Builders of small SMT machines need a ready-made head that hangs on their gantry, picks a component up by vacuum, turns it and sets it down. We supply those builders, who fit the head into their own machines and expect to swap one without realigning. The product is a single-nozzle lift-and-turn placement head. It takes Juki 500-pattern nozzles with a 6 mm shank, changed by hand without tools, and works indoors in clean, dry air.

The host supplies 24 V DC, drivers to suit the motors, a stop circuit, and vacuum at 0.6 bar below ambient through a 4 mm hose. All wiring must end in one plug.

The host's plate takes M3 screws from the front, in two rows 26 mm apart: three at 38.5 mm pitch in one row, and the outer two in the other. Midway between the rows stand two 3 mm pins, 65 mm apart, the lower one 5.7 mm above the lowest screws. The plate ends 5 mm above the top screws; above it, the space behind is free.

This is a middle-priced product: cost matters, but not ahead of repeatability. The maker has general machining, sheet metal and assembly, with suppliers for castings, mouldings, extrusions, stampings, printed parts, coatings and catalogue components.

| Need | Target |
|---|---|
| Lift stroke | 50 mm |
| Full stroke down and up | 0.4 s at most |
| Turn | ±180°, half a turn in 0.1 s at most |
| Payload | 16 g, up to 30 mm square, on a 4 mm cup; 0.5 g on a 0.6 mm bore |
| Height repeats | within 0.05 mm |
| Run-out at the nozzle tip | 0.25 mm at most |
| Size, nozzle raised | 40 mm wide, 150 deep, 250 high; leads and plug may take 90 more on one side |
| Mass with leads | 1 kg at most |
| Volume | 1,000 a year |

# The design

**Speed decides the lift**

Down and up in 0.4 s leaves 0.2 s for each 50 mm. Speeding up over half the way and braking over the rest, the peak is 2 × 50 / 0.2 = 500 mm/s. I design for 570 mm/s, which gives 0.35 s and 0.57² / 0.05 = 6.5 m/s².

The payload hardly counts. Lifting 16 g takes 0.016 × (9.8 + 6.5) = 0.26 N, and 0.6 bar on a 4 mm cup holds 0.75 N. On the 0.6 mm bore, 17 mN holds a part that needs 8 mN. What must be moved is the head's own slide and rotary drive, which I estimate at 0.26 kg.

A screw is compact, but one of 5 mm lead would have to turn at 6,000 rpm at the brief's limit, far too fast for a small stepper. A toothed belt of 3 mm pitch on 15-tooth pulleys lifts 45 mm a turn: 667 rpm at the limit, 760 rpm at my speed.

The lift needs 0.26 × 16.3 = 4.2 N, and up to 2 N for the guide's friction: about 45 mN m at the 7.16 mm pitch radius, plus a few for the rotor. I choose a stepper of 35 mm frame with 0.35 N m holding and, I estimate, 0.2 N m running: 49 N, which I take as 48 after losses, and 28 N at the belt. That surplus buys repeatability. Guide friction of 2 N either way shifts an open-loop motor of this strength by about 0.006 mm. A 0.1 N m motor would shift 0.02 mm either way and use up most of the 0.05 mm. The next frame, 42 mm, breaks the width limit. At 16 microsteps, one step is 45 / 3,200 = 0.014 mm.

**Belt, rail and motor in 40 mm of width**

The pulley axes point forward, so the belt lies flat along a base plate with one run on each side of a rib, and the rib carries the guide rail. If the lift motor stood in front, it would fill the heights from 132 to 168 mm above the base's lower end, where the slide's top travels. It goes behind, above the host's plate, and costs 57 mm of depth.

The rib is 15 mm high, so the rail's seat is 22.5 mm from the host's face and the guide's carriage passes over the belt, which ends at 19. One flank is undercut, because the jaw that grips the belt runs between belt and rib. Over the undercut, a 2 mm ledge bears the rail's edge, with a shoulder 1.2 mm high as its datum. A 31 mm gap in the ledge lets the jaw in.

The guide is a bought 9 mm miniature rail with a long carriage. Travel of 53 mm between stops plus 39.9 mm of carriage makes 92.9, so a 98 mm rail keeps the carriage fully supported. The slide is a 7 mm plate with a 4 mm foot for the rotary motor. If the full 48 N reacts at the nozzle, the foot's root sees 48 × 18 = 864 N mm on 20 × 4 mm: 16 MPa.

Slotted sensors trip 0.5 mm past the top of the stroke and 0.8 mm past the bottom. At 1.5 mm, the belt clamp meets pins sleeved in polyurethane.

The idler runs on two 684 bearings on a 4 mm steel axle. When the motor stalls pushing down, both runs at the idler carry its 48 N. Those 96 N act 8.5 mm from the plate: 816 N mm, or 131 MPa, before the belt's pretension. That has still to be set and added, and the axle checked for fatigue. The motor has ±2 mm of slot, and a jack screw with a lock nut pushes it up to tension the belt. Both can be reached from behind with the head on its host.

**Air through the turning axis**

A spindle belted to a motor beside it would need its own bearings and a second belt. A 20 mm hollow-shaft stepper does without both: its bearings carry the nozzle, and its 2 mm bore carries the vacuum. That bore has eleven times the area of the fine tip's 0.6 mm.

A 16 g part 30 mm square has 0.016 × 0.03² / 6 = 2.4 × 10⁻⁶ kg m², and I allow 0.5 × 10⁻⁶ for the turning parts. At an estimated 0.03 N m, 600 rpm is reached in about 6 ms. Half a turn then takes 0.05 s plus that ramp. The cup is weaker than the motor, though. After the part's weight some 0.6 N of its hold is left, which at a friction of 0.5 grips with 0.6 × 0.5 × 2 = 0.6 mN m. So the largest part bears only 250 rad/s², and its half turn takes 2 × √(π / 250) = 0.22 s. Turning it in 0.1 s takes 2.4 × 10⁻⁶ × 4π / 0.1² = 3 mN m, which an 8 mm cup should hold, to be tested. Before release, the buyer must allow that cup for the largest parts in place of the brief's 4 mm, or accept 0.22 s. The model does not have the 8 mm cup yet.

On top, a brass coupling joins the shaft to a bought swivel fitting, so the hose stays still. Below, a steel holder takes the nozzle. Each is pushed on until a shoulder meets the shaft's end, where a gland 0.8 mm deep squeezes a 1 mm O-ring by 20%. Three 2.5 mm balls, pressed in by a silicone sleeve, lock the nozzle with an estimated 7 N, so it pulls out by hand. A thin vane on the coupling gives the index signal.

**A thousand a year**

Base, slide, tension block, clamp and jaw are milled from 6061 and anodised, with the fits masked. Die castings would need tooling, and their rail seat and pin holes would still have to be machined. Axle, spacer, coupling and holder are turned. Flags and vane are laser-cut from stainless sheet, and the sleeve and buffers are sawn from tube. Motors, guide, pulleys, belt, sensors, swivel and nozzle come from catalogues.

The rotary motor's lead and the index sensor's lead cross to the base in a loop of 35 mm radius, 7.8 diameters of the thicker lead. All five leads end in one 18-way latching connector rated at 5 A a way, where the lift motor draws 1.5. It sits on a bracket of 2 mm steel, because I expect the host's plug to need a firm push.

**Order of work**

The belt is laid round both loose pulleys on the bench and clamped. Then both pulleys slide onto motor shaft and axle together, the jaw passing through the ledge's gap. After tensioning come the rail and carriage, then the slide, set onto a pin in the clamp with a land on its back against the carriage's side. Rotary motor, coupling, holder, sensors and leads follow.

Two reamed holes take the host's pins. All five host screws can be reached with a straight driver when the slide is moved to suit, one of them through a hole in the slide.

**Check against the brief**

- Stroke: met, 50 mm.
- Down and up: 0.35 s by calculation; torque at 760 rpm to be tested.
- Turn: ±180° met. Half a turn: missed with the largest part, at about 0.22 s, because the cup would slip; with 0.5 g on the fine tip, to be tested; the axis alone needs about 0.06 s by calculation, to be tested.
- Payload: met for lifting, with about 2.9 times the force needed on the cup and 2.1 on the fine tip. Gantry acceleration comes on top and is to be tested.
- Height repeat: to be tested.
- Run-out: to be tested, and the target I trust least. The holder has 0.02 mm of play over some 7 mm of shaft; if its shoulder did not square it, the tip could lean 0.1 mm and run out by 0.2. The play of the nozzle's shank in its socket comes on top: 0.03 mm over some 10 mm could add about 0.15, and the sum of 0.35 would miss. Unless the shoulders prove to square both, the holder's bores must be made to closer fits before release.
- Size: met. Width 35.3 mm, depth 132, height 219 with the motor at the top of its slots; the lead loop stands out 79 on one side.
- Mass: about 930 g by calculation, 900 and some 30 for the leads. That is only 7% under 1 kg, so a complete head must be weighed to show it.
- Host face, 24 V, hose, single plug and tool-free nozzle change: met. The socket's fit and the pull of the lock must be checked on the nozzles bought.
- Swapping heads without realigning: to be tested. The pins place the base, but the errors of rail, slide and rotary motor add up between them and the nozzle. Their sum must be worked out, and the buyer asked what shift the machine allows.
- Volume: met, 1,000 a year without dies or moulds.
- Cost: not costed.

Some weak spots stay open. There is no brake: the slide's 2.5 N puts up to 18 mN m on the motor and can run it down when power is cut. The host's stop circuit must short the lift motor's phases, and then the slide only creeps. The buyer has yet to confirm that the circuit will do so. There is no encoder, so a lost step shows only at the next sensor. The buffers have 1 mm walls, and a full-speed crash into them is to be tested. Changing the belt means taking off the slide and the rail.

design.py (build123d, millimetres) builds the pieces and their assembly, and ends with product, the parts list, where each made piece names the folder of its shop programs. Its other words: bodies: what moves as one, the first standing still; joins: how the copies of a body hold; joints: a tree, each at 0 in the pose drawn; stops: copies that meet at the end of a range; couples: gears, screws, belts and cables; springs: their two ends; cables: drawn only; order: each copy with the way it comes from, and how far; show: about six seconds of the product at work; stands: false if it is held, hung or bolted down; mounted: what a wall, door or bench holds; part_of: the larger machine; in_place: wound, tied or threaded where it sits; yearly: how many are made in a year; spec: the ratings, loads, sizes and flows of such a product; drives: what moves each axis; tools: tool points with their payload. Part 1 of 3:

FILE: design.py
"""Z-R pick-and-place head: a belt-driven lift of 50 mm that carries a hollow-shaft rotary motor and a vacuum nozzle."""

import math
from dataclasses import dataclass

from build123d import *


UP, DOWN, FRONT, BACK, NEAR, FAR = (0, 0, 1), (0, 0, -1), (1, 0, 0), (-1, 0, 0), (0, -1, 0), (0, 1, 0)
CLEAR = {2: 2.4, 2.5: 2.9, 3: 3.4, 4: 4.5}  # clearance hole of each thread
PITCH = {2: 0.4, 2.5: 0.45, 3: 0.5, 4: 0.7, 5: 0.8}
LEAD_IN = 0.3
BEARING_BALLS, BEARING_PRESS, IDLER_PRESS, SEAT_SLIP = 9, 0.008, 0.01, 0.01  # k5 on the shafts
PIN_D, PIN_L, PIN_TIGHT, PIN_FREE = 2, 8, 1.98, 2.02  # the belt clamp's ISO 2338 pin and its two holes
REAM_STOCK, REAM_RUN_ON = 0.2, 1
STROKE, STROKE_TOP, OVERRUN = 50, 3.5, 1.5
RISE, DROP = STROKE_TOP + OVERRUN, STROKE - STROKE_TOP + OVERRUN

# Belt drive: S3M, 6 wide. Heights are from the base's lower end.
BELT_LENGTH, BELT_PITCH, BELT_W, BELT_X = 312, 3, 6, 13
PULLEY_TEETH, PULLEY_W, FLANGE_D, FLANGE_T = 15, 7, 16, 0.8
PITCH_R = PULLEY_TEETH * BELT_PITCH / (2 * math.pi)
PULLEY_R = PITCH_R - 0.38
BELT_BACK = 7.6
TOOTH_R, GROOVE_D, TOOTH_AT = 1, 2.2, 6.7  # the teeth are drawn round
CENTRES = (BELT_LENGTH - PULLEY_TEETH * BELT_PITCH) / 2
MOTOR_Z = 150
IDLER_Z = MOTOR_Z - CENTRES
PULLEY_X = BELT_X - (PULLEY_W - BELT_W) / 2 - FLANGE_T
PULLEY_H = PULLEY_W + 2 * FLANGE_T
HUB_D, HUB_H, HUB_SCREW = 12, 4.7, 2.2
IDLER_BEARING = (4, 9, 4, 5.6)  # 684: bore, outside, width, inner ring
AXLE_D, AXLE_TIGHT, AXLE_FREE, AXLE_L, AXLE_HEAD, AXLE_CENTRE = 4, 4.03, 3.99, 22.5, (6, 1.5), 2
AXLE_SINK = (6.5, 1.7)
CLIP_GROOVE, CLIP_T, CLIP_GAP, SHIM_T = 3.2, 0.6, 0.65, 0.3  # DIN 6799
IDLER_SPACER = ((12, 1), (9, 3.5), 5.5)  # foot and waist, each across and high, then the nose

# Base
BASE_L, BASE_W, BASE_T = 170, 35, 7.5
RIB_H = 15
RIB_Y = (-4.5, 3)  # the far flank is undercut for the belt jaw
LEDGE_Y, LEDGE_T, SHOULDER_H = 5.6, 2, 1.2  # over the undercut a ledge bears the rail's far edge, and its shoulder is the rail's datum
LEDGE_GAP, LEDGE_GAP_R = 31, 5.5  # the jaw goes in here
TENSION_TRAVEL, OPENING_W = 2, 22.1
HOST_Y, HOST_Z = 13, [29.3 + 38.5 * k for k in range(3)]
HOST_HOLES = [(-HOST_Y, z) for z in HOST_Z] + [(HOST_Y, z) for z in HOST_Z[::2]]
HOST_PINS, HOST_PIN_D, HOST_PIN_DEPTH = (35, 100), 3, 6  # H7 in the back, for the host's two pins
HOST_SINK = (7, 3.5)
AXLE_STEPS = [x - AXLE_SINK[1] for x in (BASE_T, PULLEY_X + PULLEY_H + SHIM_T, AXLE_L)]  # from its head: seat, groove, end
BLOCK_SIZE, BLOCK_Z, BLOCK_SCREW_Y = (8, 29, 10), 123.5, 10.5
JACK_D, JACK_L, JACK_X = 3, 16, -5  # its hexagon stands above the host's plate, where a 5.5 spanner turns it from behind
JACK_NUT_Z = BLOCK_Z + BLOCK_SIZE[2] / 2  # a thin nut on top of the block locks it, and clears the motor at the slack end of its slots

# Guide: MGN9 rail and MGN9H carriage
RAIL_W, RAIL_H, RAIL_L, RAIL_Z, RAIL_SINK = 9, 6.5, 98, 29.5, (6, 3.5)
RAIL_X = BASE_T + RIB_H
RAIL_HOLES = [13 + 20 * k for k in range(5)]
RAIL_TAP = 7
GUIDE_H, CARRIAGE_W, CARRIAGE_L, CARRIAGE_GAP, CARRIAGE_Z = 10, 20, 29.9, 2, 99
CARRIAGE_HOLES = [(y, z) for y in (-7.5, 7.5) for z in (-8, 8)]
CARRIAGE_TAP, RETURN_L, WIPER_L, WIPER_SCREW = 3, 4, 1, (7.8, 4.5)
RETURN_SEAM = (6.2, 1.1)  # from this height up, and so long
GUIDE_BALL, RACE_X, RACE_Y, RETURN_Y = 1.6, 4.6, 4.7, 8.2

# Slide: x from its back face, heights from the top of its foot
SLIDE_X, SLIDE_Z = RAIL_X + GUIDE_H, 1.5
SLIDE_T, SLIDE_Y, SLIDE_TOP = 7, (-13, 17), 147.5
FOOT_T, FOOT_W, FOOT_END, FOOT_BLEND, FOOT_ROOT, FOOT_CORNER = 4, 20, 35, 3, 1, 1
R_AXIS_X = 25
SEAT_Z = CARRIAGE_Z - SLIDE_Z
SLIDE_SINK = (6, 3.5)
LAND_T, LAND_Y = 1.5, CARRIAGE_W / 2  # a land on the back: its flank lies against the carriage's datum side, and the belt clamp seats on it
# A straight driver reaches all five of the host's screws: the upper pair over the slide (Z at -48), the other two
# near ones through the lower flag's recess (Z at -12 and 3.5), and the lower far one through this hole (Z at -20)
ACCESS_D, ACCESS_Z = 6, 47.5
RECESS_Y, RECESSES = -9.5, ((37, 66), (127, SLIDE_TOP))
FLAG_T, FLAG_SCREW_X, FLAG_SCREW_PITCH, FLAG_TAP = 1, 3.5, 6, 9
FLAG_REACH, FLAG_EDGE, FLAG_SLOT = 22, 2.5, 3.2  # behind and in front of the screws; the slot's width
UPPER_CORNER, LOWER_CORNER = 0.5, 1
UPPER_FLAG_Z, UPPER_FLAG, UPPER_SLOT, FINGER = 138.5, (-8.7, 7.7), (-5.5, 4.5), (6.5, 28.5)
LOWER_FLAG_Z, LOWER_FLAG, LOWER_SLOT = 51.5, (-8.2, 9.5), (-5.2, 6.5)
FLAG_SCREWS = [z + way * FLAG_SCREW_PITCH / 2 for z in (LOWER_FLAG_Z, UPPER_FLAG_Z) for way in (-1, 1)]
SADDLE_AT, SADDLE_SIZE, SADDLE_FLOOR = (3.5, 112.7), (7, 15, 9.5), 2.2

# Belt clamp and jaw: x from the slide's back face, heights from the carriage's middle
CLAMP_L, CLAMP_SCREW_Y, CLAMP_SCREWS, CLAMP_TAP = 31, 13, (-12, 0, 12), 6
CLAMP_PIN_Y, CLAMP_PIN_Z = (LAND_Y + SLIDE_Y[1]) / 2, -6  # the pin that the slide is set onto, in the middle of the land's width
CLAMP_PIN_IN, SLIDE_PIN_IN = 4.5, 4  # how deep each is reamed
CLAMP_LEG, CLAMP_ROOT = 20, 3.5  # the leg's ends meet the buffers
CLAMP_X = BASE_T + 0.5 - SLIDE_X
CLAMP_Y = (BELT_BACK, 10.3, 12.4, SLIDE_Y[1])  # belt face, beside the carriage, screw face, far edge
CLAMP_STEPS = (-11.5, -10.5)
JAW_L, JAW_H, JAW_BACK, JAW_HEEL, JAW_GROOVES = 22, 11.5, 3.6, 4.8, 7
JAW_FACE = 6.9  # with its heel seated, the jaw squeezes the belt's back by 15%
JAW_SCREWS, JAW_SCREW_X = (-6, 6), 2.4
FIRST_TOOTH = MOTOR_Z - -PULLEY_TEETH / 4 % 1 * BELT_PITCH
JAW_Z = FIRST_TOOTH - round((FIRST_TOOTH - CARRIAGE_Z) / BELT_PITCH) * BELT_PITCH - CARRIAGE_Z
STOP_D, STOP_L, STOP_Y, STOP_HOLE = 4, 12, 11, 3.98
BUFFER_D, BUFFER_BORE, BUFFER_H = 6, 4.04, STOP_L - BASE_T
STOPS = [CARRIAGE_Z + RISE + (CLAMP_LEG + BUFFER_D) / 2, CARRIAGE_Z - DROP - (CLAMP_LEG + BUFFER_D) / 2]

# Slotted sensors
FORK_T, FORK_SLOT, SENSOR_PITCH, BEAM_BACK = 5, 6, 8, 1.5
LIMIT_FORK, LIMIT_X, LIMIT_SCREW_X, LIMIT_TAP = (15.5, 13, 9.5), 3.8, 5.5, 4  # fork: long, wide, to the slot's floor
LIMIT_Y = (LIMIT_FORK[1] - BASE_W) / 2
LIMIT_SCREWS = [LIMIT_Y + way * SENSOR_PITCH / 2 for way in (-1, 1)]
INDEX_FORK, INDEX_Y, INDEX_Z, INDEX_FOOT, INDEX_SCREW_Y, SPARE_Z = (12, 12, 7.2), -3, 49, (3, 8), 7, 63
INDEX_SCREWS = [INDEX_Z + way * SENSOR_PITCH / 2 for way in (-1, 1)]
SLIDE_TAPS = [(INDEX_SCREW_Y, z + rise) for z in INDEX_SCREWS for rise in (0, SPARE_Z - INDEX_Z)] + [SADDLE_AT]


@dataclass(frozen=True)
class Stepper:
    """A catalogue hybrid stepper along z: front face at 0, shaft down, leads toward +x."""
    frame: float
    corner: float
    cap: float
    stack: float
    holes: float  # side of the square of screws
    screw: float
    tie: float  # length of the tie screws, which leave MOUNT_DEPTH of each thread free
    pilot: tuple  # across, high
    register: tuple  # across the stack's round corners, height of the caps' lugs
    bearing: tuple  # bore, outside, width, inner ring
    bearing_at: float  # its inner face, from the cap's mating face
    boss: tuple  # across, its face from the mating face
    lip: float
    pocket: tuple  # across flats, corner radius, depth in front, depth behind
    head_sink: tuple  # across, deep
    bore: float
    yoke: float  # across the flats of its inside
    pole: tuple  # neck's width, back of the shoe, teeth
    former: float
    coil: tuple  # width, height of its end turns
    rotor_inset: float
    magnet: float
    notch: float
    board: tuple  # from, to, wide, pad pitch
    cover: tuple  # high, wide, long
    label_at: float

    @property
    def length(self):
        return 2 * self.cap + self.stack

    @property
    def corners(self):
        return [(x * self.holes / 2, y * self.holes / 2) for x, y in ((1, 1), (-1, 1), (-1, -1), (1, -1))]

    @property
    def rotor_half(self):
        return (self.stack - self.magnet) / 2 - self.rotor_inset

    @property
    def spacer(self):
        return self.rotor_inset + self.bearing_at

    @property
    def rim(self):
        return self.former + self.coil[1] + 0.2

    def seat(self, rear):
        return self.bearing_at + self.bearing[2] + WAVE_T * rear


Z_MOTOR = Stepper(  # NEMA 14
    frame=35.2, corner=2.6, cap=7, stack=43, holes=26, screw=3, tie=50, pilot=(22, 2), register=(42.3, 1.5),
    bearing=(5, 13, 4, 7.6), bearing_at=1.5, boss=(17, 1), lip=10, pocket=(29.4, 3, 3.5, 5), head_sink=(6, 2.5),
    bore=20, yoke=28.8, pole=(3.2, 11.4, 6), former=0.5, coil=(9, 2.5), rotor_inset=0.5, magnet=2,
    notch=14, board=(11, 21, 12, 2.5), cover=(4.4, 21, 11), label_at=26.5)
R_MOTOR = Stepper(  # NEMA 8
    frame=20, corner=1, cap=5.5, stack=24, holes=16, screw=2, tie=29, pilot=(15, 1.5), register=(0, 0),
    bearing=(5, 9, 3, 6.4), bearing_at=-0.3, boss=(10.56, -0.8), lip=7.5, pocket=(16.4, 2, 2, 3.4), head_sink=(4.6, 1.5),
    bore=10.6, yoke=16, pole=(1.6, 5.9, 5), former=0.3, coil=(4.4, 1.4), rotor_inset=1.5, magnet=1.4,
    notch=8.2, board=(6, 12, 7.2, 1.6), cover=(2.4, 12, 6.5), label_at=19)
POLES, ROTOR_TEETH, AIR_GAP, WAVE_T, SHEET, SLIP = 8, 50, 0.04, 0.5, 1, 0.04
MOUNT_DEPTH, TIE_BOSS = 4.5, (0.6, 2)  # the tie screws take hold in bosses of the front cap: wall, height
SHAFT_D, SHAFT_FLAT, SHAFT_PRESS, SHAFT_EDGE, HUB_BORE, AIR_BORE = 5, 0.5, 0.004, 0.15, 5.02, 2
Z_SHAFT, Z_FLAT = (-21, 56), 15  # its ends from the front face; length of the flat
R_SHAFT, R_FLATS = (-9.5, 41.6), (6, 3.5)
LEAD_BOARD_T = 0.8
TONGUE_GAP = 0.2  # a lead cover's tongue stays clear of the stack, so that the rear cap seats on the stack alone
BOOT_HUMP, BOOT_NECK, BOOT_AXIS, BOOT_GRIP = (9, 11, 12), (7.5, 15.5), 21.5, 5  # the Z lead's boot: high, wide, long; across, long; its axis; the length that grips the jacket
Z_WIRE_D, R_WIRE_D, Z_LEAD_D, SENSOR_LEAD_D = 1.3, 0.9, 4.5, 2.5
LABEL, LABEL_CORNER, LABEL_FOOT = (15, 24, 0.1), 1.5, 3
TIE_Z, TIE_W, TIE_T, R_LEAD_D, R_LEAD_AT = 18.5, 2.5, 0.9, 4.5, (12.3, 5)  # the lead runs down at -y and up at +y

# Air way, along the R axis. Heights are from the rotary motor's front face.
# Holder and coupling are each pushed on until a shoulder meets the shaft's end; a gland in that shoulder squeezes a 2 x 1 O-ring by 20%
SHAFT_SEAL, GLAND_D, GLAND_H = (2, 1), 4.1, 0.8
COUPLING_Z, COUPLING_H, COUPLING_COLLAR, COUPLING_NECK = 38, 10.5, (10, 4.2), 7
COUPLING_SCREW_Z, COUPLING_SCREWS = 2.1, (210, 330)
COUPLING_BORED = R_SHAFT[1] - COUPLING_Z
PORT_DRILLED, PORT_TAPPED = 5.4, 4.2  # M5 port; the fitting seals by its own gasket on the neck's end
VANE_T, VANE_D, VANE_TAB = 0.5, 8.6, (2, 9.5)
VANE_FLATS, VANE_PLAY = 6.4, 0.06  # two flats on the neck clock the vane, which is bonded there
VANE_SEAT = VANE_T + 0.2  # the flats' depth: the vane lies below the neck's end, so that the fitting's gasket seats on the neck alone
SWIVEL_Z, SWIVEL_THREAD = COUPLING_Z + COUPLING_H, 3
SWIVEL_BEARING, SWIVEL_BEARING_Z = (4, 7, 2.5, 5), 7.5
HOLDER_Z, HOLDER_D, HOLDER_H, HOLDER_NOSE = -22.5, 9.5, 20, (9, 7.5)
SOCKET_D, SOCKET_H = 6, 10  # for the shank of a nozzle of the Juki 500 pattern; check them against the nozzle bought
HOLDER_SEAT = R_SHAFT[0] - HOLDER_Z
HOLDER_SCREW_Z, HOLDER_SCREW_ANGLE = 16.3, 270
BALL_D, BALL_R, BALL_Z, BALL_HOLE, BALL_HOLE_TIP = 2.5, 3.8, 3.7, 2.6, 2.25
BALL_PULL = 0.25  # the balls stand above the groove's root, and so draw the nozzle against the holder
BALL_DRILLED = HOLDER_NOSE[0] / 2 - BALL_HOLE_TIP - 0.3 * BALL_HOLE  # without the drill's point, which leaves a lip 1.95 wide
BALL_ANGLES = [HOLDER_SCREW_ANGLE + 120 * k for k in range(3)]
SLEEVE_BORE, SLEEVE_D, SLEEVE_H = 8, 11, 10.4  # 60 Shore A tube, as cut; stretched over the holder and the balls, it holds the nozzle with some 7 N

# Nozzle: heights from the holder's mouth
NOZZLE_D, NOZZLE_BODY, NOZZLE_SPIGOT, NOZZLE_SCREW_Z, NOZZLE_SEAL_Z = 9.8, -5.8, (7, -9), -2.8, 7.6
COLLAR_FLANGE, COLLAR_HUB, COLLAR_FLATS = (16, 1.5), (12, -11), 10.6
STEM_D, TIP_RING, TIP_Z, TIP_D, TIP_BORE, CUSHION = 2.5, (-17, -15.8), -22.7, 1, 0.6, 2.5
NOZZLE_SEAL = (4.3, 1)  # greased, and squeezed by 15%, so that the balls draw the nozzle home
SPRING_D, SPRING_WIRE, SPRING_COILS, SPRING_FREE = 3.8, 0.3, 8, 10.8  # 0.21 N/mm: 0.8 N as fitted, 1.3 N pushed in

# On the far side, a clip on the slide and one on the base grip the leads, which end in one connector on a bracket
P_CLIP_W, P_CLIP_T, P_CLIP_TAB = 9.5, 1.2, 3.75
BASE_CLIP, SLIDE_CLIP = (8.4, 10), (6.4, 8)  # bore, 0.6 under its leads side by side; reach from the screw
SLIDE_CLIP_AT, SLIDE_CLIP_TAP = (2, 103.5), 4.5
IN_BASE_CLIP = {"R": (0.8, -1.8), "Z": (0.8, 1.8), "lower": (-2.4, -1.6), "upper": (-2.4, 1.6), "index": (2.9, 0)}
IN_SLIDE_CLIP = {"R": (-0.95, 0), "index": (1.95, 0)}
LOOP_R, LOOP_Z = 35, (57, 115)  # the moving leads' service loop: 7.8 diameters of the thicker one; the centres of its two bends
BRACKET_Z, BRACKET_SCREWS, BRACKET_TAP = 70, (0, 27), 9
BRACKET_T, BRACKET_W, BRACKET_FOOT, BRACKET_SHELF, BRACKET_CORNER = 2, 15, (-6, 46), 43.5, 2
CONNECTOR_AT = (8, 24.5)  # on the shelf: from the base's back, from its edge
CONNECTOR, CONNECTOR_TAIL, CONNECTOR_WAYS, CONNECTOR_PITCH = (6.85, 27.85, 16.9), 8, 18, 3  # Molex Micro-Fit 3.0, two rows
CUTOUT, CUTOUT_KEY = (7.1, 31.5), (1.6, 4)  # its panel cut-out, with the notch for the latch's ramp


# Shapes that several pieces use

def block(xs, ys, zs, mode=Mode.ADD):
    with Locations((min(xs), min(ys), min(zs))):
        Box(*(max(v) - min(v) for v in (xs, ys, zs)), align=Align.MIN, mode=mode)


def aim(point, way):
    """A place at point whose z points along way."""
    return Location(Plane(origin=point, z_dir=way))


def radial(angle, r, z):
    way = Vector(1, 0, 0).rotate(Axis.Z, angle)
    return aim(way * r + Vector(0, 0, z), way)


def bore(places, d, depth, point=False):
    """Holes that go in against each place's z; with point, they end in a drill's cone."""
    with Locations(*places):
        Cylinder(d / 2, depth, align=(Align.CENTER, Align.CENTER, Align.MAX), mode=Mode.SUBTRACT)
        if point:
            with Locations(Pos(0, 0, -depth) * Rot(180, 0, 0)):
                Cone(d / 2, 0, 0.3 * d, align=(Align.CENTER, Align.CENTER, Align.MIN), mode=Mode.SUBTRACT)


def blind_thread(places, d, depth):
    """A tapped hole, and the tap drill's run-on of two pitches under it."""
    bore(places, d - PITCH[d], depth + 2 * PITCH[d], point=True)
    bore(places, d, depth)


def pilot_drill(d):
    """The stock drill that goes before a reamer."""
    return round(d - REAM_STOCK, 1)


def blind_ream(places, d, depth):
    """A locating pin's hole, and the drill's run-on under it."""
    bore(places, pilot_drill(d), depth + REAM_RUN_ON, point=True)
    bore(places, d, depth)
    lead_in(places, d)


def lead_in(places, d):
    with Locations(*places):
        Cone(d / 2, d / 2 + LEAD_IN, LEAD_IN, align=(Align.CENTER, Align.CENTER, Align.MAX), mode=Mode.SUBTRACT)


def section(points, plane=Plane.XZ):
    with BuildSketch(plane) as sketch:
        with BuildLine():
            Polyline(*points, close=True)
        make_face()
    return sketch.sketch


def turned(points):
    """A round piece from its half section, (radius, height)."""
    with BuildPart() as part:
        revolve(section(points), Axis.Z)
    return part.part


def make_ring(inside, outside, height):
    return turned([(inside / 2, 0), (outside / 2, 0), (outside / 2, height), (inside / 2, height)])


# Base and what is screwed to it

def make_base():
    half = BASE_W / 2
    with BuildPart() as base:
        with BuildSketch(Plane.XY.offset(RAIL_Z)):
            under, top = RAIL_X - LEDGE_T, RAIL_X + SHOULDER_H
            Polygon((BASE_T, RIB_Y[0]), (RAIL_X, RIB_Y[0]), (RAIL_X, RAIL_W / 2), (top, RAIL_W / 2), (top, LEDGE_Y), (under, LEDGE_Y),
                    (under, RIB_Y[1]), (BASE_T, RIB_Y[1]), align=None)
        extrude(amount=RAIL_L)
        with BuildSketch(Plane.YZ):
            with Locations((RIB_Y[1], CARRIAGE_Z + JAW_Z)):
                RectangleRounded(LEDGE_GAP, LEDGE_GAP, LEDGE_GAP_R, align=(Align.MIN, Align.CENTER))
        extrude(amount=top, mode=Mode.SUBTRACT)
        block((0, BASE_T), (-half, half), (0, BASE_L))
        with BuildSketch(Plane.YZ):  # the motor slides in these to tension the belt
            with Locations((0, MOTOR_Z)):
                SlotCenterToCenter(2 * TENSION_TRAVEL, OPENING_W, rotation=90)
                with Locations(*Z_MOTOR.corners):
                    SlotCenterToCenter(2 * TENSION_TRAVEL, CLEAR[3], rotation=90)
        extrude(amount=BASE_T, mode=Mode.SUBTRACT)
        host = [aim((BASE_T, y, z), FRONT) for y, z in HOST_HOLES]
        bore(host, CLEAR[3], BASE_T)
        bore(host, *HOST_SINK)
        blind_ream([aim((0, 0, z), BACK) for z in HOST_PINS], HOST_PIN_D, HOST_PIN_DEPTH)
        bore([aim((BASE_T, way * BLOCK_SCREW_Y, BLOCK_Z), FRONT) for way in (-1, 1)], 4, BASE_T)
        blind_thread([aim((RAIL_X, 0, RAIL_Z + z), FRONT) for z in RAIL_HOLES], 3, RAIL_TAP)
        pins = [aim((BASE_T, STOP_Y, z), FRONT) for z in STOPS]
        bore(pins, STOP_HOLE, BASE_T)
        lead_in(pins, STOP_HOLE)
        bore([aim((0, 0, IDLER_Z), BACK)], AXLE_D, BASE_T)
        bore([aim((0, 0, IDLER_Z), BACK)], *AXLE_SINK)
        lead_in([aim((AXLE_SINK[1], 0, IDLER_Z), BACK)], AXLE_D)
        blind_thread([aim((LIMIT_SCREW_X, y, z), way) for y in LIMIT_SCREWS for z, way in ((0, DOWN), (BASE_L, UP))], 2, LIMIT_TAP)
        blind_thread([aim((BASE_T / 2, half, BRACKET_Z + z), FAR) for z in BRACKET_SCREWS], 3, BRACKET_TAP)
    return base.part


def make_tension_block():
    depth, width, height = BLOCK_SIZE
    with BuildPart() as part:
        block((-depth, 0), (-width / 2, width / 2), (-height / 2, height / 2))
        bore([aim((0, way * BLOCK_SCREW_Y, 0), FRONT) for way in (-1, 1)], CLEAR[4], depth)
        bore([aim((JACK_X, 0, height / 2), UP)], JACK_D, height)  # jack screw
    return part.part


def make_buffer():
    return make_ring(BUFFER_BORE, BUFFER_D, BUFFER_H)


def make_idler_axle():
    """From the underside of its head. The seat in the base is a press fit, the journal a sliding fit."""
    (head, head_h), c = AXLE_HEAD, LEAD_IN
    seat, groove, top = AXLE_STEPS
    tight, free = AXLE_TIGHT / 2, AXLE_FREE / 2
    with BuildPart() as axle:
        revolve(section([(0, -head_h), (head / 2, -head_h), (head / 2, 0), (tight, 0), (tight, seat - c), (free, seat), (free, top - c), (free - c, top), (0, top)]), Axis.Z)
        revolve(section([(CLIP_GROOVE / 2, groove), (head / 2, groove), (head / 2, groove + CLIP_GAP), (CLIP_GROOVE / 2, groove + CLIP_GAP)]), Axis.Z, mode=Mode.SUBTRACT)
        with Locations((0, 0, top)):
            Cone(0, AXLE_CENTRE / 2, AXLE_CENTRE / 2, align=(Align.CENTER, Align.CENTER, Align.MAX), mode=Mode.SUBTRACT)
    return axle.part


def make_idler_spacer():
    (foot, foot_h), (waist, waist_h), nose = IDLER_SPACER
    height, r = PULLEY_X - BASE_T, (AXLE_D + 0.1) / 2
    return turned([(r, 0), (foot / 2, 0), (foot / 2, foot_h), (waist / 2, foot_h), (waist / 2, waist_h), (nose / 2, waist_h), (nose / 2, height), (r, height)])


def pulley(phase):
    """Flanges and teeth, from the lower flange's outer face."""
    with BuildPart() as part:
        with BuildSketch(Plane.XY.offset(FLANGE_T)):
            Circle(PULLEY_R)
            with PolarLocations(TOOTH_AT, PULLEY_TEETH, phase):
                Circle(GROOVE_D / 2, mode=Mode.SUBTRACT)
        extrude(amount=PULLEY_W)
        with Locations((0, 0, FLANGE_T / 2), (0, 0, PULLEY_H - FLANGE_T / 2)):
            Cylinder(FLANGE_D / 2, FLANGE_T)
    return part.part


def make_drive_pulley():
    with BuildPart() as part:
        add(pulley(0))
        Cylinder(HUB_D / 2, HUB_H, align=(Align.CENTER, Align.CENTER, Align.MAX))
        bore([Pos(0, 0, PULLEY_H)], HUB_BORE, PULLEY_H + HUB_H)
        bore([radial(a, HUB_D / 2, -HUB_SCREW) for a in (0, 270)], 3, HUB_D / 2 - 1)
    return part.part


def make_idler():
    _, outside, width, _ = IDLER_BEARING
    with BuildPart() as part:
        add(pulley(180))
        bore([Pos(0, 0, PULLEY_H), aim((0, 0, 0), DOWN)], outside - IDLER_PRESS, width)
        bore([Pos(0, 0, PULLEY_H)], outside - 1.5, PULLEY_H)
    return part.part


def make_belt():
    """Round the drive pulley at the origin and the idler at -x."""
    wrap, teeth = math.pi * PITCH_R, []
    for k in range(BELT_LENGTH // BELT_PITCH // 2):
        s = k * BELT_PITCH
        if s < wrap / 2:
            at = Vector(TOOTH_AT, 0).rotate(Axis.Z, math.degrees(s / PITCH_R))
        elif s < wrap / 2 + CENTRES:
            at = Vector(wrap / 2 - s, TOOTH_AT)
        else:
            at = Vector(TOOTH_AT, 0).rotate(Axis.Z, math.degrees((s - CENTRES) / PITCH_R)) - Vector(CENTRES, 0)
        teeth += [at, Vector(-CENTRES, 0) - at]
    with BuildPart() as belt:
        with BuildSketch() as inside:
            with Locations((-CENTRES / 2, 0)):
                SlotCenterToCenter(CENTRES, 2 * PULLEY_R)
            with Locations(*teeth):
                Circle(TOOTH_R, mode=Mode.SUBTRACT)
        with BuildSketch(mode=Mode.PRIVATE) as band:
            with Locations((-CENTRES / 2, 0)):
                SlotCenterToCenter(CENTRES, 2 * BELT_BACK)
            add(inside.sketch, mode=Mode.SUBTRACT)
        extrude(band.sketch, BELT_W, dir=UP)
    return belt.part


# Guide: x from the rail's underside

def make_rail():
    with BuildPart() as rail:
        with BuildSketch() as outline:
            Rectangle(RAIL_H, RAIL_W, align=(Align.MIN, Align.CENTER))
            chamfer(outline.vertices(), LEAD_IN)
            with Locations((RACE_X, RACE_Y), (RACE_X, -RACE_Y)):
                Circle(GUIDE_BALL / 2 + 0.03, mode=Mode.SUBTRACT)
        extrude(amount=RAIL_L)
        holes = [aim((RAIL_H, 0, z), FRONT) for z in RAIL_HOLES]
        bore(holes, 3.5, RAIL_H)
        bore(holes, *RAIL_SINK)
    return rail.part


def saddle_section(inset, gap, races):
    with BuildSketch() as outline:
        with Locations((CARRIAGE_GAP + inset, 0)):
            Rectangle(GUIDE_H - CARRIAGE_GAP - 2 * inset, CARRIAGE_W - 2 * inset, align=(Align.MIN, Align.CENTER))
        chamfer(outline.vertices(), 0.2)
        Rectangle(RAIL_H + gap, RAIL_W + 2 * gap, align=(Align.MIN, Align.CENTER), mode=Mode.SUBTRACT)
        if races:
            with Locations(*[(RACE_X, way * y) for y in (RACE_Y, RETURN_Y) for way in (-1, 1)]):
                Circle(GUIDE_BALL / 2, mode=Mode.SUBTRACT)
        else:
            with Locations(*[(WIPER_SCREW[0], way * WIPER_SCREW[1]) for way in (-1, 1)]):
                Circle(0.6, mode=Mode.SUBTRACT)
    return outline.sketch


def make_carriage():
    with BuildPart() as part:
        extrude(saddle_section(0, 0.1, True), CARRIAGE_L / 2, both=True)
        bore([aim((GUIDE_H, y, z), FRONT) for y, z in CARRIAGE_HOLES], 3, CARRIAGE_TAP)
    return part.part


def make_return_cap():
    with BuildPart() as cap:
        extrude(saddle_section(0.1, 0.3, False), RETURN_L, dir=UP)
        for way in (-1, 1):
            block((RETURN_SEAM[0], GUIDE_H), (way * (CARRIAGE_W / 2 - 0.3), way * CARRIAGE_W), (0, RETURN_SEAM[1]), Mode.SUBTRACT)
            block((RACE_X - 0.9, RACE_X + 0.9), (way * RACE_Y, way * (RETURN_Y + 0.9)), (0, 2.6), Mode.SUBTRACT)  # the balls turn round here
    return cap.part


def make_wiper():
    with BuildPart() as wiper:
        extrude(saddle_section(0.2, 0.05, False), WIPER_L, dir=UP)
    return wiper.part


def make_wiper_screw():
    return turned([(0, -RETURN_L), (0.6, -RETURN_L), (0.6, 0), (1.1, 0), (1.1, 0.3), (0.7, 0.5), (0, 0.5)])


def make_ball_row():
    """Eighteen balls that touch, as one piece."""
    count, r, neck = 18, GUIDE_BALL / 2, 0.15
    step = 2 * math.sqrt(r * r - neck * neck)
    ends = [(k - count / 2) * step for k in range(count + 1)]
    with BuildPart() as row:
        with BuildSketch(Plane.XZ):
            with BuildLine():
                for a, b in zip(ends, ends[1:]):
                    ThreePointArc((neck, a), (r, (a + b) / 2), (neck, b))
                Polyline((neck, ends[-1]), (0, ends[-1]), (0, ends[0]), (neck, ends[0]))
            make_face()
        revolve(axis=Axis.Z)
    return row.part


# Slide and what it carries

def make_slide():
    near, far = SLIDE_Y
    half = FOOT_W / 2
    with BuildPart() as slide:
        with BuildSketch(Plane.XY.offset(-FOOT_T)) as foot:
            with BuildLine():
                Polyline((SLIDE_T, far), (0, far), (0, near), (SLIDE_T, near))
                RadiusArc((SLIDE_T, near), (SLIDE_T + FOOT_BLEND, -half), FOOT_BLEND)
                Polyline((SLIDE_T + FOOT_BLEND, -half), (FOOT_END, -half), (FOOT_END, half), (SLIDE_T + FOOT_BLEND, half))
                RadiusArc((SLIDE_T + FOOT_BLEND, half), (SLIDE_T, half + FOOT_BLEND), FOOT_BLEND)
                Line((SLIDE_T, half + FOOT_BLEND), (SLIDE_T, far))
            make_face()
            chamfer(foot.vertices().group_by(Axis.X)[-1], FOOT_CORNER)
        extrude(amount=FOOT_T + FOOT_ROOT, dir=UP)
        with BuildSketch(Plane.XZ) as room:  # over the foot, with the radius at its root
            with Locations((SLIDE_T, 0)):
                Rectangle(FOOT_END, FOOT_END, align=Align.MIN)
            fillet(room.vertices(), FOOT_ROOT)
        extrude(amount=FOOT_W, both=True, mode=Mode.SUBTRACT)
        block((0, SLIDE_T), SLIDE_Y, (0, SLIDE_TOP))
        block((-LAND_T, 0), (LAND_Y, far), (SEAT_Z - CLAMP_L / 2, SEAT_Z + CLAMP_L / 2))
        for heights in RECESSES:  # the flags lie in these
            block((0, SLIDE_T), (near, RECESS_Y), heights, Mode.SUBTRACT)
        sunk = [aim((SLIDE_T, y, SEAT_Z + z), FRONT) for y, z in CARRIAGE_HOLES + [(CLAMP_SCREW_Y, z) for z in CLAMP_SCREWS]]
        bore(sunk, CLEAR[3], SLIDE_T + LAND_T)
        bore(sunk, *SLIDE_SINK)
        blind_ream([aim((-LAND_T, CLAMP_PIN_Y, SEAT_Z + CLAMP_PIN_Z), BACK)], PIN_FREE, SLIDE_PIN_IN)
        bore([aim((SLIDE_T, HOST_Y, ACCESS_Z), FRONT)], ACCESS_D, SLIDE_T)
        blind_thread([aim((SLIDE_CLIP_AT[0], far, SLIDE_CLIP_AT[1]), FAR)], 3, SLIDE_CLIP_TAP)
        bore([aim((SLIDE_T, y, z), FRONT) for y, z in SLIDE_TAPS], 3, SLIDE_T)
        blind_thread([aim((FLAG_SCREW_X, RECESS_Y, z), NEAR) for z in FLAG_SCREWS], 3, FLAG_TAP)
        bore([Pos(R_AXIS_X, 0, 0)], R_MOTOR.pilot[0], FOOT_T)  # NEMA 8 face
        bore([Pos(R_AXIS_X + x, y, 0) for x, y in R_MOTOR.corners], CLEAR[2], FOOT_T)
    return slide.part


def make_belt_clamp():
    belt, side, screws, far = CLAMP_Y
    low, high = CLAMP_STEPS
    with BuildPart() as clamp:
        outline = [(CLAMP_X, belt), (high, belt), (high, side), (-LAND_T, side), (-LAND_T, far), (low, far), (low, screws), (CLAMP_X, screws)]
        extrude(section(outline, Plane.XY), CLAMP_L / 2, both=True)
        with BuildSketch(Plane.XZ):
            with Locations(*[(high, way * (CLAMP_LEG + CLAMP_L) / 2) for way in (-1, 1)]):
                RectangleRounded(CLAMP_L, CLAMP_L, CLAMP_ROOT, align=(Align.MAX, Align.CENTER))
        extrude(amount=far, both=True, mode=Mode.SUBTRACT)
        blind_thread([aim((-LAND_T, CLAMP_SCREW_Y, z), FRONT) for z in CLAMP_SCREWS], 3, CLAMP_TAP)
        blind_ream([aim((-LAND_T, CLAMP_PIN_Y, CLAMP_PIN_Z), FRONT)], PIN_TIGHT, CLAMP_PIN_IN)
        bore([aim((CLAMP_X + JAW_SCREW_X, screws, JAW_Z + z), FAR) for z in JAW_SCREWS], CLEAR[2.5], screws - belt)
    return clamp.part


def jaw_grooves():
    return [(k - (JAW_GROOVES - 1) / 2) * BELT_PITCH for k in range(JAW_GROOVES)]


def make_belt_jaw():
    """Its heel seats on the clamp; the belt's teeth lie in its grooves."""
    with BuildPart() as jaw:
        block((0, JAW_HEEL), (JAW_BACK, BELT_BACK), (-JAW_L / 2, JAW_L / 2))
        block((JAW_HEEL, JAW_H), (JAW_BACK, JAW_FACE), (-JAW_L / 2, JAW_L / 2))
        bore([aim((JAW_H, TOOTH_AT, z), FRONT) for z in jaw_grooves()], 2 * TOOTH_R, JAW_H - JAW_HEEL)
        bore([aim((JAW_SCREW_X, BELT_BACK, z), FAR) for z in JAW_SCREWS], 2.5, BELT_BACK - JAW_BACK)
    return jaw.part


def flag(heights, slot, radius, finger=None):
    """In the flat, about the middle of its two screws."""
    with BuildPart() as part:
        with BuildSketch() as outline:
            with Locations((-FLAG_REACH, heights[0])):
                Rectangle(FLAG_REACH + FLAG_EDGE, heights[1] - heights[0], align=Align.MIN)
                if finger:
                    Rectangle(finger[0], finger[1] - heights[0], align=Align.MIN)
            fillet(outline.vertices(), radius)
            with Locations((0, sum(slot) / 2)):
                SlotCenterToCenter(slot[1] - slot[0], FLAG_SLOT, rotation=90, mode=Mode.SUBTRACT)
        extrude(amount=FLAG_T)
    return part.part


def make_upper_flag():
    return flag(UPPER_FLAG, UPPER_SLOT, UPPER_CORNER, FINGER)


def make_lower_flag():
    return flag(LOWER_FLAG, LOWER_SLOT, LOWER_CORNER)


def fork(size):
    """A slotted sensor's body: prongs toward +x, with the room for its lamp window."""
    length, width, floor = size
    with BuildPart() as part:
        block((0, length), (-width / 2, width / 2), (0, FORK_T))
        block((floor, length), (-FORK_SLOT / 2, FORK_SLOT / 2), (0, FORK_T), Mode.SUBTRACT)
        chamfer(part.edges().filter_by(Axis.Y).group_by(Axis.X)[-1], 0.5)
        add(lamp_window(size), mode=Mode.SUBTRACT)
        for way in (-1, 1):  # a shallow panel in each prong's tip, and the groove that marks the beam
            inner, outer = way * FORK_SLOT / 2, way * width / 2
            block((length - 0.15, length), (inner + 0.6 * way, outer - 0.6 * way), (0.8, FORK_T - 0.8), Mode.SUBTRACT)
            for face in (0, FORK_T):
                block((length - BEAM_BACK - 0.15, length - BEAM_BACK + 0.15), (inner, outer), (face - 0.15, face + 0.15), Mode.SUBTRACT)
    return part.part


def lamp_window(size):
    floor = size[2]
    with BuildPart() as part:
        block((floor - 1.2, floor), (-FORK_SLOT / 2 - 1.5, FORK_SLOT / 2 + 1.5), (0, FORK_T))
    return part.part


def make_limit_sensor():
    with BuildPart() as sensor:
        add(fork(LIMIT_FORK))
        bore([Pos(LIMIT_SCREW_X - LIMIT_X, y - LIMIT_Y, FORK_T) for y in LIMIT_SCREWS], 2.2, FORK_T)
        for way in (-1, 1):
            block((3.6, 4.8), (way * LIMIT_FORK[1] / 2, way * (LIMIT_FORK[1] / 2 - 0.6)), (0.8, FORK_T - 0.8), Mode.SUBTRACT)
    return sensor.part


def make_index_sensor():
    with BuildPart() as sensor:
        add(fork(INDEX_FORK))
        block((0, INDEX_FOOT[0]), (-INDEX_FORK[1] / 2, INDEX_FORK[1] / 2), (FORK_T, FORK_T + INDEX_FOOT[1]))
        bore([aim((INDEX_FOOT[0], z - INDEX_Z, INDEX_SCREW_Y - INDEX_Y), FRONT) for z in INDEX_SCREWS], 3.2, INDEX_FOOT[0])
    return sensor.part


def make_tie_saddle():
    height, width, length = SADDLE_SIZE
    w = width / 2
    side = [(0, w), (2, w), (height, w - 1.2), (height, w - 2.7), (height - 2, 2)]
    with BuildPart() as saddle:
        extrude(section(side + [(x, -y) for x, y in side[::-1]], Plane.XY), length / 2, both=True)
        tunnel = [(0, w + 1), (0, w - 1), (SADDLE_FLOOR, w - 2.5), (SADDLE_FLOOR, 2.5 - w), (0, 1 - w), (0, -w - 1), (4.4, -w - 1), (4.4, w + 1)]
        extrude(section(tunnel, Plane.XY), 2.6, both=True, mode=Mode.SUBTRACT)
        block((SADDLE_FLOOR, height), (-3.1, 3.1), (-3.1, 3.1), Mode.SUBTRACT)
        bore([aim((SADDLE_FLOOR, 0, 0), FRONT)], CLEAR[3], SADDLE_FLOOR)
    return saddle.part


# Motors

def frame_section(m):
    with BuildSketch() as outline:
        Rectangle(m.frame, m.frame)
        chamfer(outline.vertices(), m.corner)
    return outline.sketch


def octagon(across, radius=0):
    with BuildSketch() as outline:
        RegularPolygon(across / 2, POLES, major_radius=False, rotation=180 / POLES)
        if radius:
            fillet(outline.vertices(), radius)
    return outline.sketch


def cap(m, rear):
    """An end cap: mating face at z = 0, outer face above. Lugs or a spigot centre it on the stack."""
    (register, lug), (boss, boss_z), depth = m.register, m.boss, m.pocket[3 if rear else 2]
    with BuildPart() as part:
        extrude(frame_section(m), m.cap, dir=UP)
        chamfer(part.edges().group_by(Axis.Z)[-1], m.frame / 100)
        if lug:
            extrude(frame_section(m), lug, dir=DOWN)
            bore([aim((0, 0, -lug), DOWN)], register + SLIP, lug)
        extrude(octagon(*m.pocket[:2]), depth, dir=UP, mode=Mode.SUBTRACT)
        with Locations((0, 0, boss_z)):
            Cylinder(boss / 2, depth - boss_z, align=(Align.CENTER, Align.CENTER, Align.MIN))
        if not rear:
            with Locations((0, 0, m.cap)):
                Cylinder((m.pilot[0] - SLIP) / 2, m.pilot[1], align=(Align.CENTER, Align.CENTER, Align.MIN))
            chamfer(part.edges().sort_by(Axis.Z)[-1], LEAD_IN)
            with Locations(*m.corners):
                Cylinder(m.screw / 2 + TIE_BOSS[0], TIE_BOSS[1], align=(Align.CENTER, Align.CENTER, Align.MAX))
        seat = [aim((0, 0, boss_z), DOWN)]
        bore(seat, m.bearing[1] + SEAT_SLIP, m.seat(rear) - boss_z)
        bore(seat, m.lip, 2 * m.cap)
        lead_in(seat, m.bearing[1] + SEAT_SLIP)
        screws = [Pos(x, y, m.cap) for x, y in m.corners]
        bore(screws, CLEAR[m.screw] if rear else m.screw, m.cap + TIE_BOSS[1] * (not rear))
        if rear:
            block((m.board[0], m.frame / 2), (-m.notch / 2, m.notch / 2), (0, depth), Mode.SUBTRACT)
            if lug:
                bore(screws, *m.head_sink)
            else:  # the tie screws' heads lie in open corners
                with BuildSketch(Plane.XY.offset(m.cap)):
                    with GridLocations(m.holes + m.head_sink[0], m.holes + m.head_sink[0], 2, 2):
                        RectangleRounded(2 * m.head_sink[0], 2 * m.head_sink[0], m.head_sink[0] / 2)
                extrude(amount=-m.head_sink[1], mode=Mode.SUBTRACT)
    return part.part


def make_z_front_cap():
    return cap(Z_MOTOR, False)


def make_z_rear_cap():
    return cap(Z_MOTOR, True)


def make_r_front_cap():
    return cap(R_MOTOR, False)


def make_r_rear_cap():
    return cap(R_MOTOR, True)


def stack_section(m, inset=0):
    with BuildSketch() as outline:
        Rectangle(m.frame - 2 * inset, m.frame - 2 * inset)
        if m.register[0]:
            Circle(m.register[0] / 2 - inset, mode=Mode.INTERSECT)
        else:
            chamfer(outline.vertices(), m.corner - 0.6 * inset)
    return outline.sketch


def make_stator(m):
    """The stack of laminations: eight poles with toothed shoes."""
    (neck, shoe, teeth), r, step = m.pole, m.bore / 2, 360 / ROTOR_TEETH
    slope, tooth = math.tan(math.radians((teeth - 0.6) * step / 2)), math.pi * m.bore / ROTOR_TEETH
    with BuildPart() as stator:
        extrude(stack_section(m), m.stack, dir=UP)
        with BuildSketch(mode=Mode.PRIVATE) as seam:
            Rectangle(2 * m.frame, 2 * m.frame)
            add(stack_section(m, 0.08), mode=Mode.SUBTRACT)
        with Locations(*[(0, 0, k * SHEET) for k in range(1, round(m.stack / SHEET))]):  # one seam for two sheets
            add(extrude(seam.sketch, 0.06, both=True, mode=Mode.PRIVATE), mode=Mode.SUBTRACT)
        with BuildSketch():
            add(octagon(m.yoke))
            with PolarLocations(0, POLES):
                Polygon((r / 2, -r / 2 * slope), (shoe, -shoe * slope), (shoe, -neck / 2), (m.yoke, -neck / 2), (m.yoke, neck / 2), (shoe, neck / 2),
                        (shoe, shoe * slope), (r / 2, r / 2 * slope), align=None, mode=Mode.SUBTRACT)
            Circle(r)
            with Locations(*[Rot(0, 0, 360 / POLES * p + (k - teeth / 2) * step) * Pos(r, 0) for p in range(POLES) for k in range(1, teeth)]):
                Rectangle(0.8 * tooth, 0.55 * tooth)
            with Locations(*m.corners):
                Circle(m.screw / 2 + 0.1)
        extrude(amount=m.stack, dir=UP, mode=Mode.SUBTRACT)
        bore([aim((x, y, 0), DOWN) for x, y in m.corners], m.screw + 2 * TIE_BOSS[0] + SLIP, TIE_BOSS[1] + 0.2)
    return stator.part


def make_former(m):
    """Lies on an end of the stack: a pad and a lip on each pole, and a rim."""
    neck, shoe, _ = m.pole
    with BuildPart() as former:
        extrude(octagon(m.yoke, m.pocket[1] - 0.3), m.rim, dir=UP)
        extrude(octagon(m.yoke - 2 * m.former, m.pocket[1] - 0.3 - m.former), m.rim, dir=UP, mode=Mode.SUBTRACT)
        with BuildSketch():
            with PolarLocations(shoe - m.former, POLES):
                Rectangle(m.yoke / 2 - shoe + m.former / 2, neck, align=(Align.MIN, Align.CENTER))
        extrude(amount=m.former, dir=UP)
        with BuildSketch():
            with PolarLocations(shoe, POLES):
                Rectangle(m.former, 0.8 * m.coil[0], align=(Align.MAX, Align.CENTER))
        extrude(amount=m.coil[1], dir=UP)
    return former.part


def make_coil(m):
    """Round the pole on +x, about the stack's middle."""
    (neck, shoe, _), (width, end) = m.pole, m.coil
    with BuildPart() as coil:
        with BuildSketch(Plane.YZ.offset(shoe + 0.1)):
            RectangleRounded(width, m.stack + 2 * (m.former + end), end)
            Rectangle(neck + 0.2, m.stack + 2 * m.former, mode=Mode.SUBTRACT)
        extrude(amount=m.yoke / 2 - m.former - shoe - 0.3)
    return coil.part


def make_rotor_half(m):
    r = m.bore / 2 - AIR_GAP
    tooth = 2 * math.pi * r / ROTOR_TEETH
    with BuildPart() as half:
        with BuildSketch():
            Circle(r)
            with PolarLocations(r, ROTOR_TEETH):
                Rectangle(tooth, 0.55 * tooth, mode=Mode.SUBTRACT)
            Circle((SHAFT_D - SHAFT_PRESS) / 2, mode=Mode.SUBTRACT)
        extrude(amount=m.rotor_half, dir=UP)
    return half.part


def make_magnet(m):
    return make_ring(SHAFT_D + 0.1, 0.9 * m.bore, m.magnet)


def rotor_spacer(m):
    return make_ring(SHAFT_D + 0.1, m.bearing[3], m.spacer)


def make_z_rotor_spacer():
    return rotor_spacer(Z_MOTOR)


def make_r_rotor_spacer():
    return rotor_spacer(R_MOTOR)


def shaft(ends, inside, flats):
    """flats: the angle that each faces, and its two heights."""
    (low, high), r, c = ends, SHAFT_D / 2, SHAFT_EDGE if inside else LEAD_IN
    with BuildPart() as part:
        revolve(section([(inside / 2, low), (r - c, low), (r, low + c), (r, high - c), (r - c, high), (inside / 2, high)]), Axis.Z)
        for angle, a, b in flats:
            with Locations(Rot(0, 0, angle)):
                block((r - SHAFT_FLAT, r), (-r, r), (a, b), Mode.SUBTRACT)
    return part.part


def make_z_shaft():
    return shaft(Z_SHAFT, 0, [(0, Z_SHAFT[0], Z_SHAFT[0] + Z_FLAT)])


def make_r_shaft():
    """Hollow, with faced ends for the O-rings; one flat in front and two behind."""
    (low, high), (front, rear) = R_SHAFT, R_FLATS
    return shaft(R_SHAFT, AIR_BORE, [(HOLDER_SCREW_ANGLE, low, low + front)] + [(a, high - rear, high) for a in COUPLING_SCREWS])


def lead_pads(m):
    """Where the four wires are soldered to a lead board."""
    _, outer, _, pitch = m.board
    return [(outer - 0.6 * pitch, (k - 1.5) * pitch) for k in range(4)]


def lead_board(m):
    inner, outer, width, _ = m.board
    with BuildPart() as board:
        block((inner, outer), (-width / 2, width / 2), (0, LEAD_BOARD_T))
    return board.part


def make_z_lead_board():
    return lead_board(Z_MOTOR)


def make_r_lead_board():
    return lead_board(R_MOTOR)


def lead_cover(m):
    """In the rear cap's frame: a hood, and a tongue that lies in the cap's notch."""
    (high, wide, long), side = m.cover, m.frame / 2
    with BuildPart() as cover:
        block((side, side + high), (-wide / 2, wide / 2), (m.cap - long, m.cap))
        chamfer(cover.edges().filter_by(Axis.Z).group_by(Axis.X)[-1], 0.5)
        block((m.yoke / 2 + 0.4, side), (-m.notch / 2, m.notch / 2), (TONGUE_GAP, m.pocket[3]))
    return cover.part

def make_z_lead_cover():
    """A boot that is moulded over the lead board and the end of the lead's jacket."""
    m, (high, wide, long), (neck, reach) = Z_MOTOR, BOOT_HUMP, BOOT_NECK
    side, nose = m.frame / 2, m.cap - reach
    with BuildPart() as boot:
        block((side, side + high), (-wide / 2, wide / 2), (m.cap - long, m.cap))
        chamfer(boot.edges().group_by(Axis.X)[-1], 1.5)
        with Locations((BOOT_AXIS, 0, nose)):
            Cylinder(neck / 2, reach - long, align=(Align.CENTER, Align.CENTER, Align.MIN))
        fillet(boot.edges().sort_by(Axis.Z)[0], 1)
        add(lead_cover(m))
        add(Pos(0, 0, m.rim) * lead_board(m), mode=Mode.SUBTRACT)
        block((side + 1, BOOT_AXIS + Z_LEAD_D / 2), (1 - wide / 2, wide / 2 - 1), (nose + BOOT_GRIP, m.rim), Mode.SUBTRACT)  # the wires fan out here
        bore([aim((BOOT_AXIS, 0, nose), DOWN)], Z_LEAD_D, BOOT_GRIP)
    return boot.part


def make_r_lead_cover():
    """A grommet that is moulded over the lead board and grips each wire."""
    m = R_MOTOR
    with BuildPart() as grommet:
        add(lead_cover(m))
        add(Pos(0, 0, m.rim) * lead_board(m), mode=Mode.SUBTRACT)
        bore([Pos(x, y, m.cap) for x, y in lead_pads(m)], R_WIRE_D, m.cap - m.rim)
    return grommet.part


def make_z_label():
    with BuildPart() as label:
        with BuildSketch():
            RectangleRounded(LABEL[0], LABEL[1], LABEL_CORNER)
        extrude(amount=LABEL[2])
    return label.part


def make_r_label():
    """Stuck on over the cable tie, which lifts its middle."""
    (wide, long, thick), over = LABEL, TIE_Z - R_MOTOR.label_at
    end, foot = long / 2, long / 2 - LABEL_FOOT
    with BuildPart() as label:
        with BuildSketch(Plane.YZ):
            with BuildLine():
                for z in (0, thick):
                    Spline((-foot, z), (over, TIE_T + 0.1 + z), (foot, z), tangents=((1, 0), (1, 0)))
                for way in (-1, 1):
                    Polyline((way * foot, 0), (way * end, 0), (way * end, thick), (way * foot, thick))
            make_face()
        extrude(amount=wide, both=True)
        with BuildSketch():
            RectangleRounded(wide, long, LABEL_CORNER)
        extrude(amount=2 * TIE_T, mode=Mode.INTERSECT)
    return label.part


def make_cable_tie():
    """Round the rotary motor and both runs of its lead; the lock lies toward the slide."""
    side, c = R_MOTOR.frame / 2, R_MOTOR.corner
    (x, y), r = R_LEAD_AT, R_LEAD_D / 2
    half = [(-side, side - c), (c - side, side), (side - c + 0.5, side), (x + r / 2, y + r), (x + r, y + r / 2)]
    loop = half + [(u, -v) for u, v in half[::-1]]
    with BuildPart() as tie:
        with BuildSketch():
            add(offset(section(loop, Plane.XY), TIE_T, mode=Mode.PRIVATE))
            add(section(loop, Plane.XY), mode=Mode.SUBTRACT)
        extrude(amount=TIE_W / 2, both=True)
        block((-side - 4.3, -side - 0.3), (-side, -side + 4.2), (-2.1, 2.1))
        chamfer(tie.edges().group_by(Axis.X)[0], 0.6)
        block((-side - 3, -side - 3 + TIE_T), (-side, -side + 4.2), (-TIE_W / 2, TIE_W / 2), Mode.SUBTRACT)  # the lock's slot
        for a, b in zip(loop[-5:], loop[-4:-2]):  # the strap's teeth, where it spans the lead
            span = Edge.make_line(a, b)
            with Locations(*[Location(Plane(span @ (k / int(span.length)), x_dir=span % 0, z_dir=UP)) * Pos(0.5, TIE_T) for k in range(int(span.length))]):
                Box(0.4, 0.4, TIE_W - 0.8, mode=Mode.SUBTRACT)
    return tie.part


# Air way

def make_coupling():
    """From below: the shaft's bore, its shoulder and gland, a web; from above, the swivel's M5 port."""
    (collar, collar_h), r, c = COUPLING_COLLAR, HUB_BORE / 2, LEAD_IN
    top, gland = [Pos(0, 0, COUPLING_H)], COUPLING_BORED + GLAND_H
    with BuildPart() as coupling:
        revolve(section([(r + c, 0), (collar / 2 - c, 0), (collar / 2, c), (collar / 2, collar_h - c), (collar / 2 - c, collar_h),
                         (COUPLING_NECK / 2, collar_h), (COUPLING_NECK / 2, COUPLING_H), (AIR_BORE / 2, COUPLING_H), (AIR_BORE / 2, gland),
                         (GLAND_D / 2, gland), (GLAND_D / 2, COUPLING_BORED), (r, COUPLING_BORED), (r, c)]), Axis.Z)
        bore(top, 5 - PITCH[5], PORT_DRILLED)
        bore(top, 5, PORT_TAPPED)
        for way in (-1, 1):
            block((-collar, collar), (way * VANE_FLATS / 2, way * collar), (COUPLING_H - VANE_SEAT, COUPLING_H), Mode.SUBTRACT)
        bore([radial(a, collar / 2, COUPLING_SCREW_Z) for a in COUPLING_SCREWS], 2.5, collar / 2 - 1)
    return coupling.part


def make_index_vane():
    with BuildPart() as vane:
        with BuildSketch(mode=Mode.PRIVATE) as hole:
            Circle((COUPLING_NECK + VANE_PLAY) / 2)
            Rectangle(VANE_D, VANE_FLATS + VANE_PLAY, mode=Mode.INTERSECT)
        with BuildSketch():
            Circle(VANE_D / 2)
            Rectangle(*VANE_TAB, align=(Align.CENTER, Align.MIN))
            add(hole.sketch, mode=Mode.SUBTRACT)
        extrude(amount=VANE_T)
    return vane.part


def make_nozzle_holder():
    """Its mouth is at z = 0. The balls' holes end in the drill's cone, whose lip keeps them in."""
    r, c, nose, step, gland = HOLDER_D / 2, LEAD_IN, HOLDER_NOSE[0] / 2, HOLDER_NOSE[1], HOLDER_SEAT - GLAND_H
    with BuildPart() as holder:
        revolve(section([(SOCKET_D / 2 + c, 0), (nose - c, 0), (nose, c), (nose, step), (r, step + c), (r, HOLDER_H - c), (r - c, HOLDER_H),
                         (HUB_BORE / 2 + c, HOLDER_H), (HUB_BORE / 2, HOLDER_H - c), (HUB_BORE / 2, HOLDER_SEAT), (GLAND_D / 2, HOLDER_SEAT),
                         (GLAND_D / 2, gland), (AIR_BORE / 2, gland), (AIR_BORE / 2, SOCKET_H), (SOCKET_D / 2, SOCKET_H), (SOCKET_D / 2, c)]), Axis.Z)
        bore([radial(HOLDER_SCREW_ANGLE, r, HOLDER_SCREW_Z)], 3, r - 1)
        bore([radial(a, nose, BALL_Z) for a in BALL_ANGLES], BALL_HOLE, BALL_DRILLED, point=True)
    return holder.part


def make_sleeve():
    return make_ring(SLEEVE_BORE, SLEEVE_D, SLEEVE_H)


def make_swivel_stem():
    """M5, 8 across flats. Heights in the swivel are from the face that its gasket lies on."""
    r = AIR_BORE / 2
    with BuildPart() as stem:
        with BuildSketch(Plane.XY.offset(1.3)):
            RegularPolygon(4, 6, major_radius=False, rotation=10)
        extrude(amount=4.7)
        revolve(section([(0, 1.3), (4, 1.3), (4.7, 1.7), (4.7, 5.6), (4, 6), (0, 6)]), Axis.Z, mode=Mode.INTERSECT)
        revolve(section([(0, -SWIVEL_THREAD), (2.3, -SWIVEL_THREAD), (2.5, 0.2 - SWIVEL_THREAD), (2.5, 0.6), (3.6, 0.6), (3.6, 1.3), (2.5, 1.3),
                         (2.5, SWIVEL_BEARING_Z), (2, SWIVEL_BEARING_Z), (2, 15), (0, 15)]), Axis.Z)
        bore([Pos(0, 0, 15)], 2 * r, 15 + SWIVEL_THREAD)
    return stem.part


def make_swivel_bush():
    seat = SWIVEL_BEARING_Z + SWIVEL_BEARING[2]
    return turned([(3.5, 6.5), (4.4, 6.5), (4.4, 7.3), (5.15, 7.7), (5.15, 9.6), (4.5, 9.6), (4.5, 15.5), (2.1, 15.5), (2.1, 13.5), (2.8, 13.5), (2.8, 12.3),
                   (2.1, 12.3), (2.1, seat + 0.5), (3, seat + 0.5), (3, seat), (3.5, seat)])


def make_swivel_body():
    with BuildPart() as body:
        revolve(section([(4.5, 9.6), (5.75, 9.6), (5.75, 17.3), (5.3, 17.8), (4.4, 17.8), (4.4, 19.2), (5, 19.2), (5.15, 29.3), (3.5, 29.3), (3.5, 27.5),
                         (3.9, 27.5), (3.9, 25.5), (3.5, 25.5), (3.5, 23.5), (2.05, 23.5), (2.05, 22.6), (2.8, 22.6), (2.8, 21.4), (2.05, 21.4), (2.05, 18.5),
                         (1.5, 18.5), (1.5, 15.5), (4.5, 15.5)]), Axis.Z)
        with Locations(Rot(0, 0, 20)):  # a web across the neck, and a lug at the rim
            block((4, 5), (-1.5, 1.5), (17.8, 19.2))
            block((5.3, 6.1), (-1, 1), (9.6, 12))
    return body.part


def make_grab_ring():
    return turned([(3.5, 23.5), (3.5, 24.5), (3.3, 24.5), (1.95, 23.9), (1.95, 23.7), (3.3, 24.2), (3.3, 23.5)])


def make_release_ring():
    return turned([(2.1, 24.5), (3.5, 24.5), (3.5, 26.5), (3.85, 27.5), (3.5, 27.5), (3.5, 30.6), (4.4, 30.6), (4.6, 30.9), (4.6, 31.7), (4.3, 32), (2.4, 32), (2.1, 31.5)])


def make_nozzle_body():
    r, top, (spigot, end), groove, seal = (SOCKET_D - 0.03) / 2, SOCKET_H - 0.3, NOZZLE_SPIGOT, BALL_Z - BALL_PULL, NOZZLE_SEAL[0] / 2
    root = BALL_R - (BALL_D + BALL_PULL) / 2 / math.cos(math.radians(30)) - 0.01
    flank = (r - root) / math.tan(math.radians(30))
    with BuildPart() as body:
        revolve(section([(STEM_D / 2, end), (spigot / 2, end), (spigot / 2, NOZZLE_BODY), (NOZZLE_D / 2, NOZZLE_BODY), (NOZZLE_D / 2, -0.6), (HOLDER_D / 2 - 0.2, -0.4),
                         (HOLDER_D / 2 - 0.2, 0), (r, 0), (r, groove - flank), (root, groove), (r, groove + flank), (r, NOZZLE_SEAL_Z - 0.7), (seal, NOZZLE_SEAL_Z - 0.7),
                         (seal, NOZZLE_SEAL_Z + 0.7), (r, NOZZLE_SEAL_Z + 0.7), (r, top - 0.8), (r - 0.45, top), (STEM_D / 2, top)]), Axis.Z)
        screw = [radial(270, NOZZLE_D / 2, NOZZLE_SCREW_Z)]
        bore(screw, 2, NOZZLE_D / 2 - 0.5)
        bore(screw, 4, 1.4)
    return body.part


def make_nozzle_collar():
    (flange, flange_h), (hub, end), (spigot, floor) = COLLAR_FLANGE, COLLAR_HUB, NOZZLE_SPIGOT
    under = NOZZLE_BODY - flange_h
    with BuildPart() as collar:
        revolve(section([(spigot / 2, NOZZLE_BODY), (flange / 2 - 0.2, NOZZLE_BODY), (flange / 2, NOZZLE_BODY - 0.2), (flange / 2, under), (hub / 2, under), (hub / 2, end + 0.5),
                         (hub / 2 - 0.5, end), (2.3, end), (2.3, floor), (spigot / 2, floor)]), Axis.Z)
        with PolarLocations(0, 2, 285):
            block((COLLAR_FLATS / 2, hub), (-hub, hub), (end, under), Mode.SUBTRACT)
    return collar.part


def make_nozzle_tip():
    """It slides in the body; the guide screw's pin runs on its flat."""
    r, (low, high) = (STEM_D - 0.04) / 2, TIP_RING
    with BuildPart() as tip:
        revolve(section([(TIP_BORE / 2, TIP_Z), (TIP_D / 2, TIP_Z), (r, low), (r, 2), (0.55, 2), (0.55, low), (TIP_BORE / 2, low - 2)]), Axis.Z)
        block((-r, r), (-r, 0.4 - r), (NOZZLE_SCREW_Z + 0.6, NOZZLE_SCREW_Z - 0.6 - CUSHION), Mode.SUBTRACT)
    return tip.part
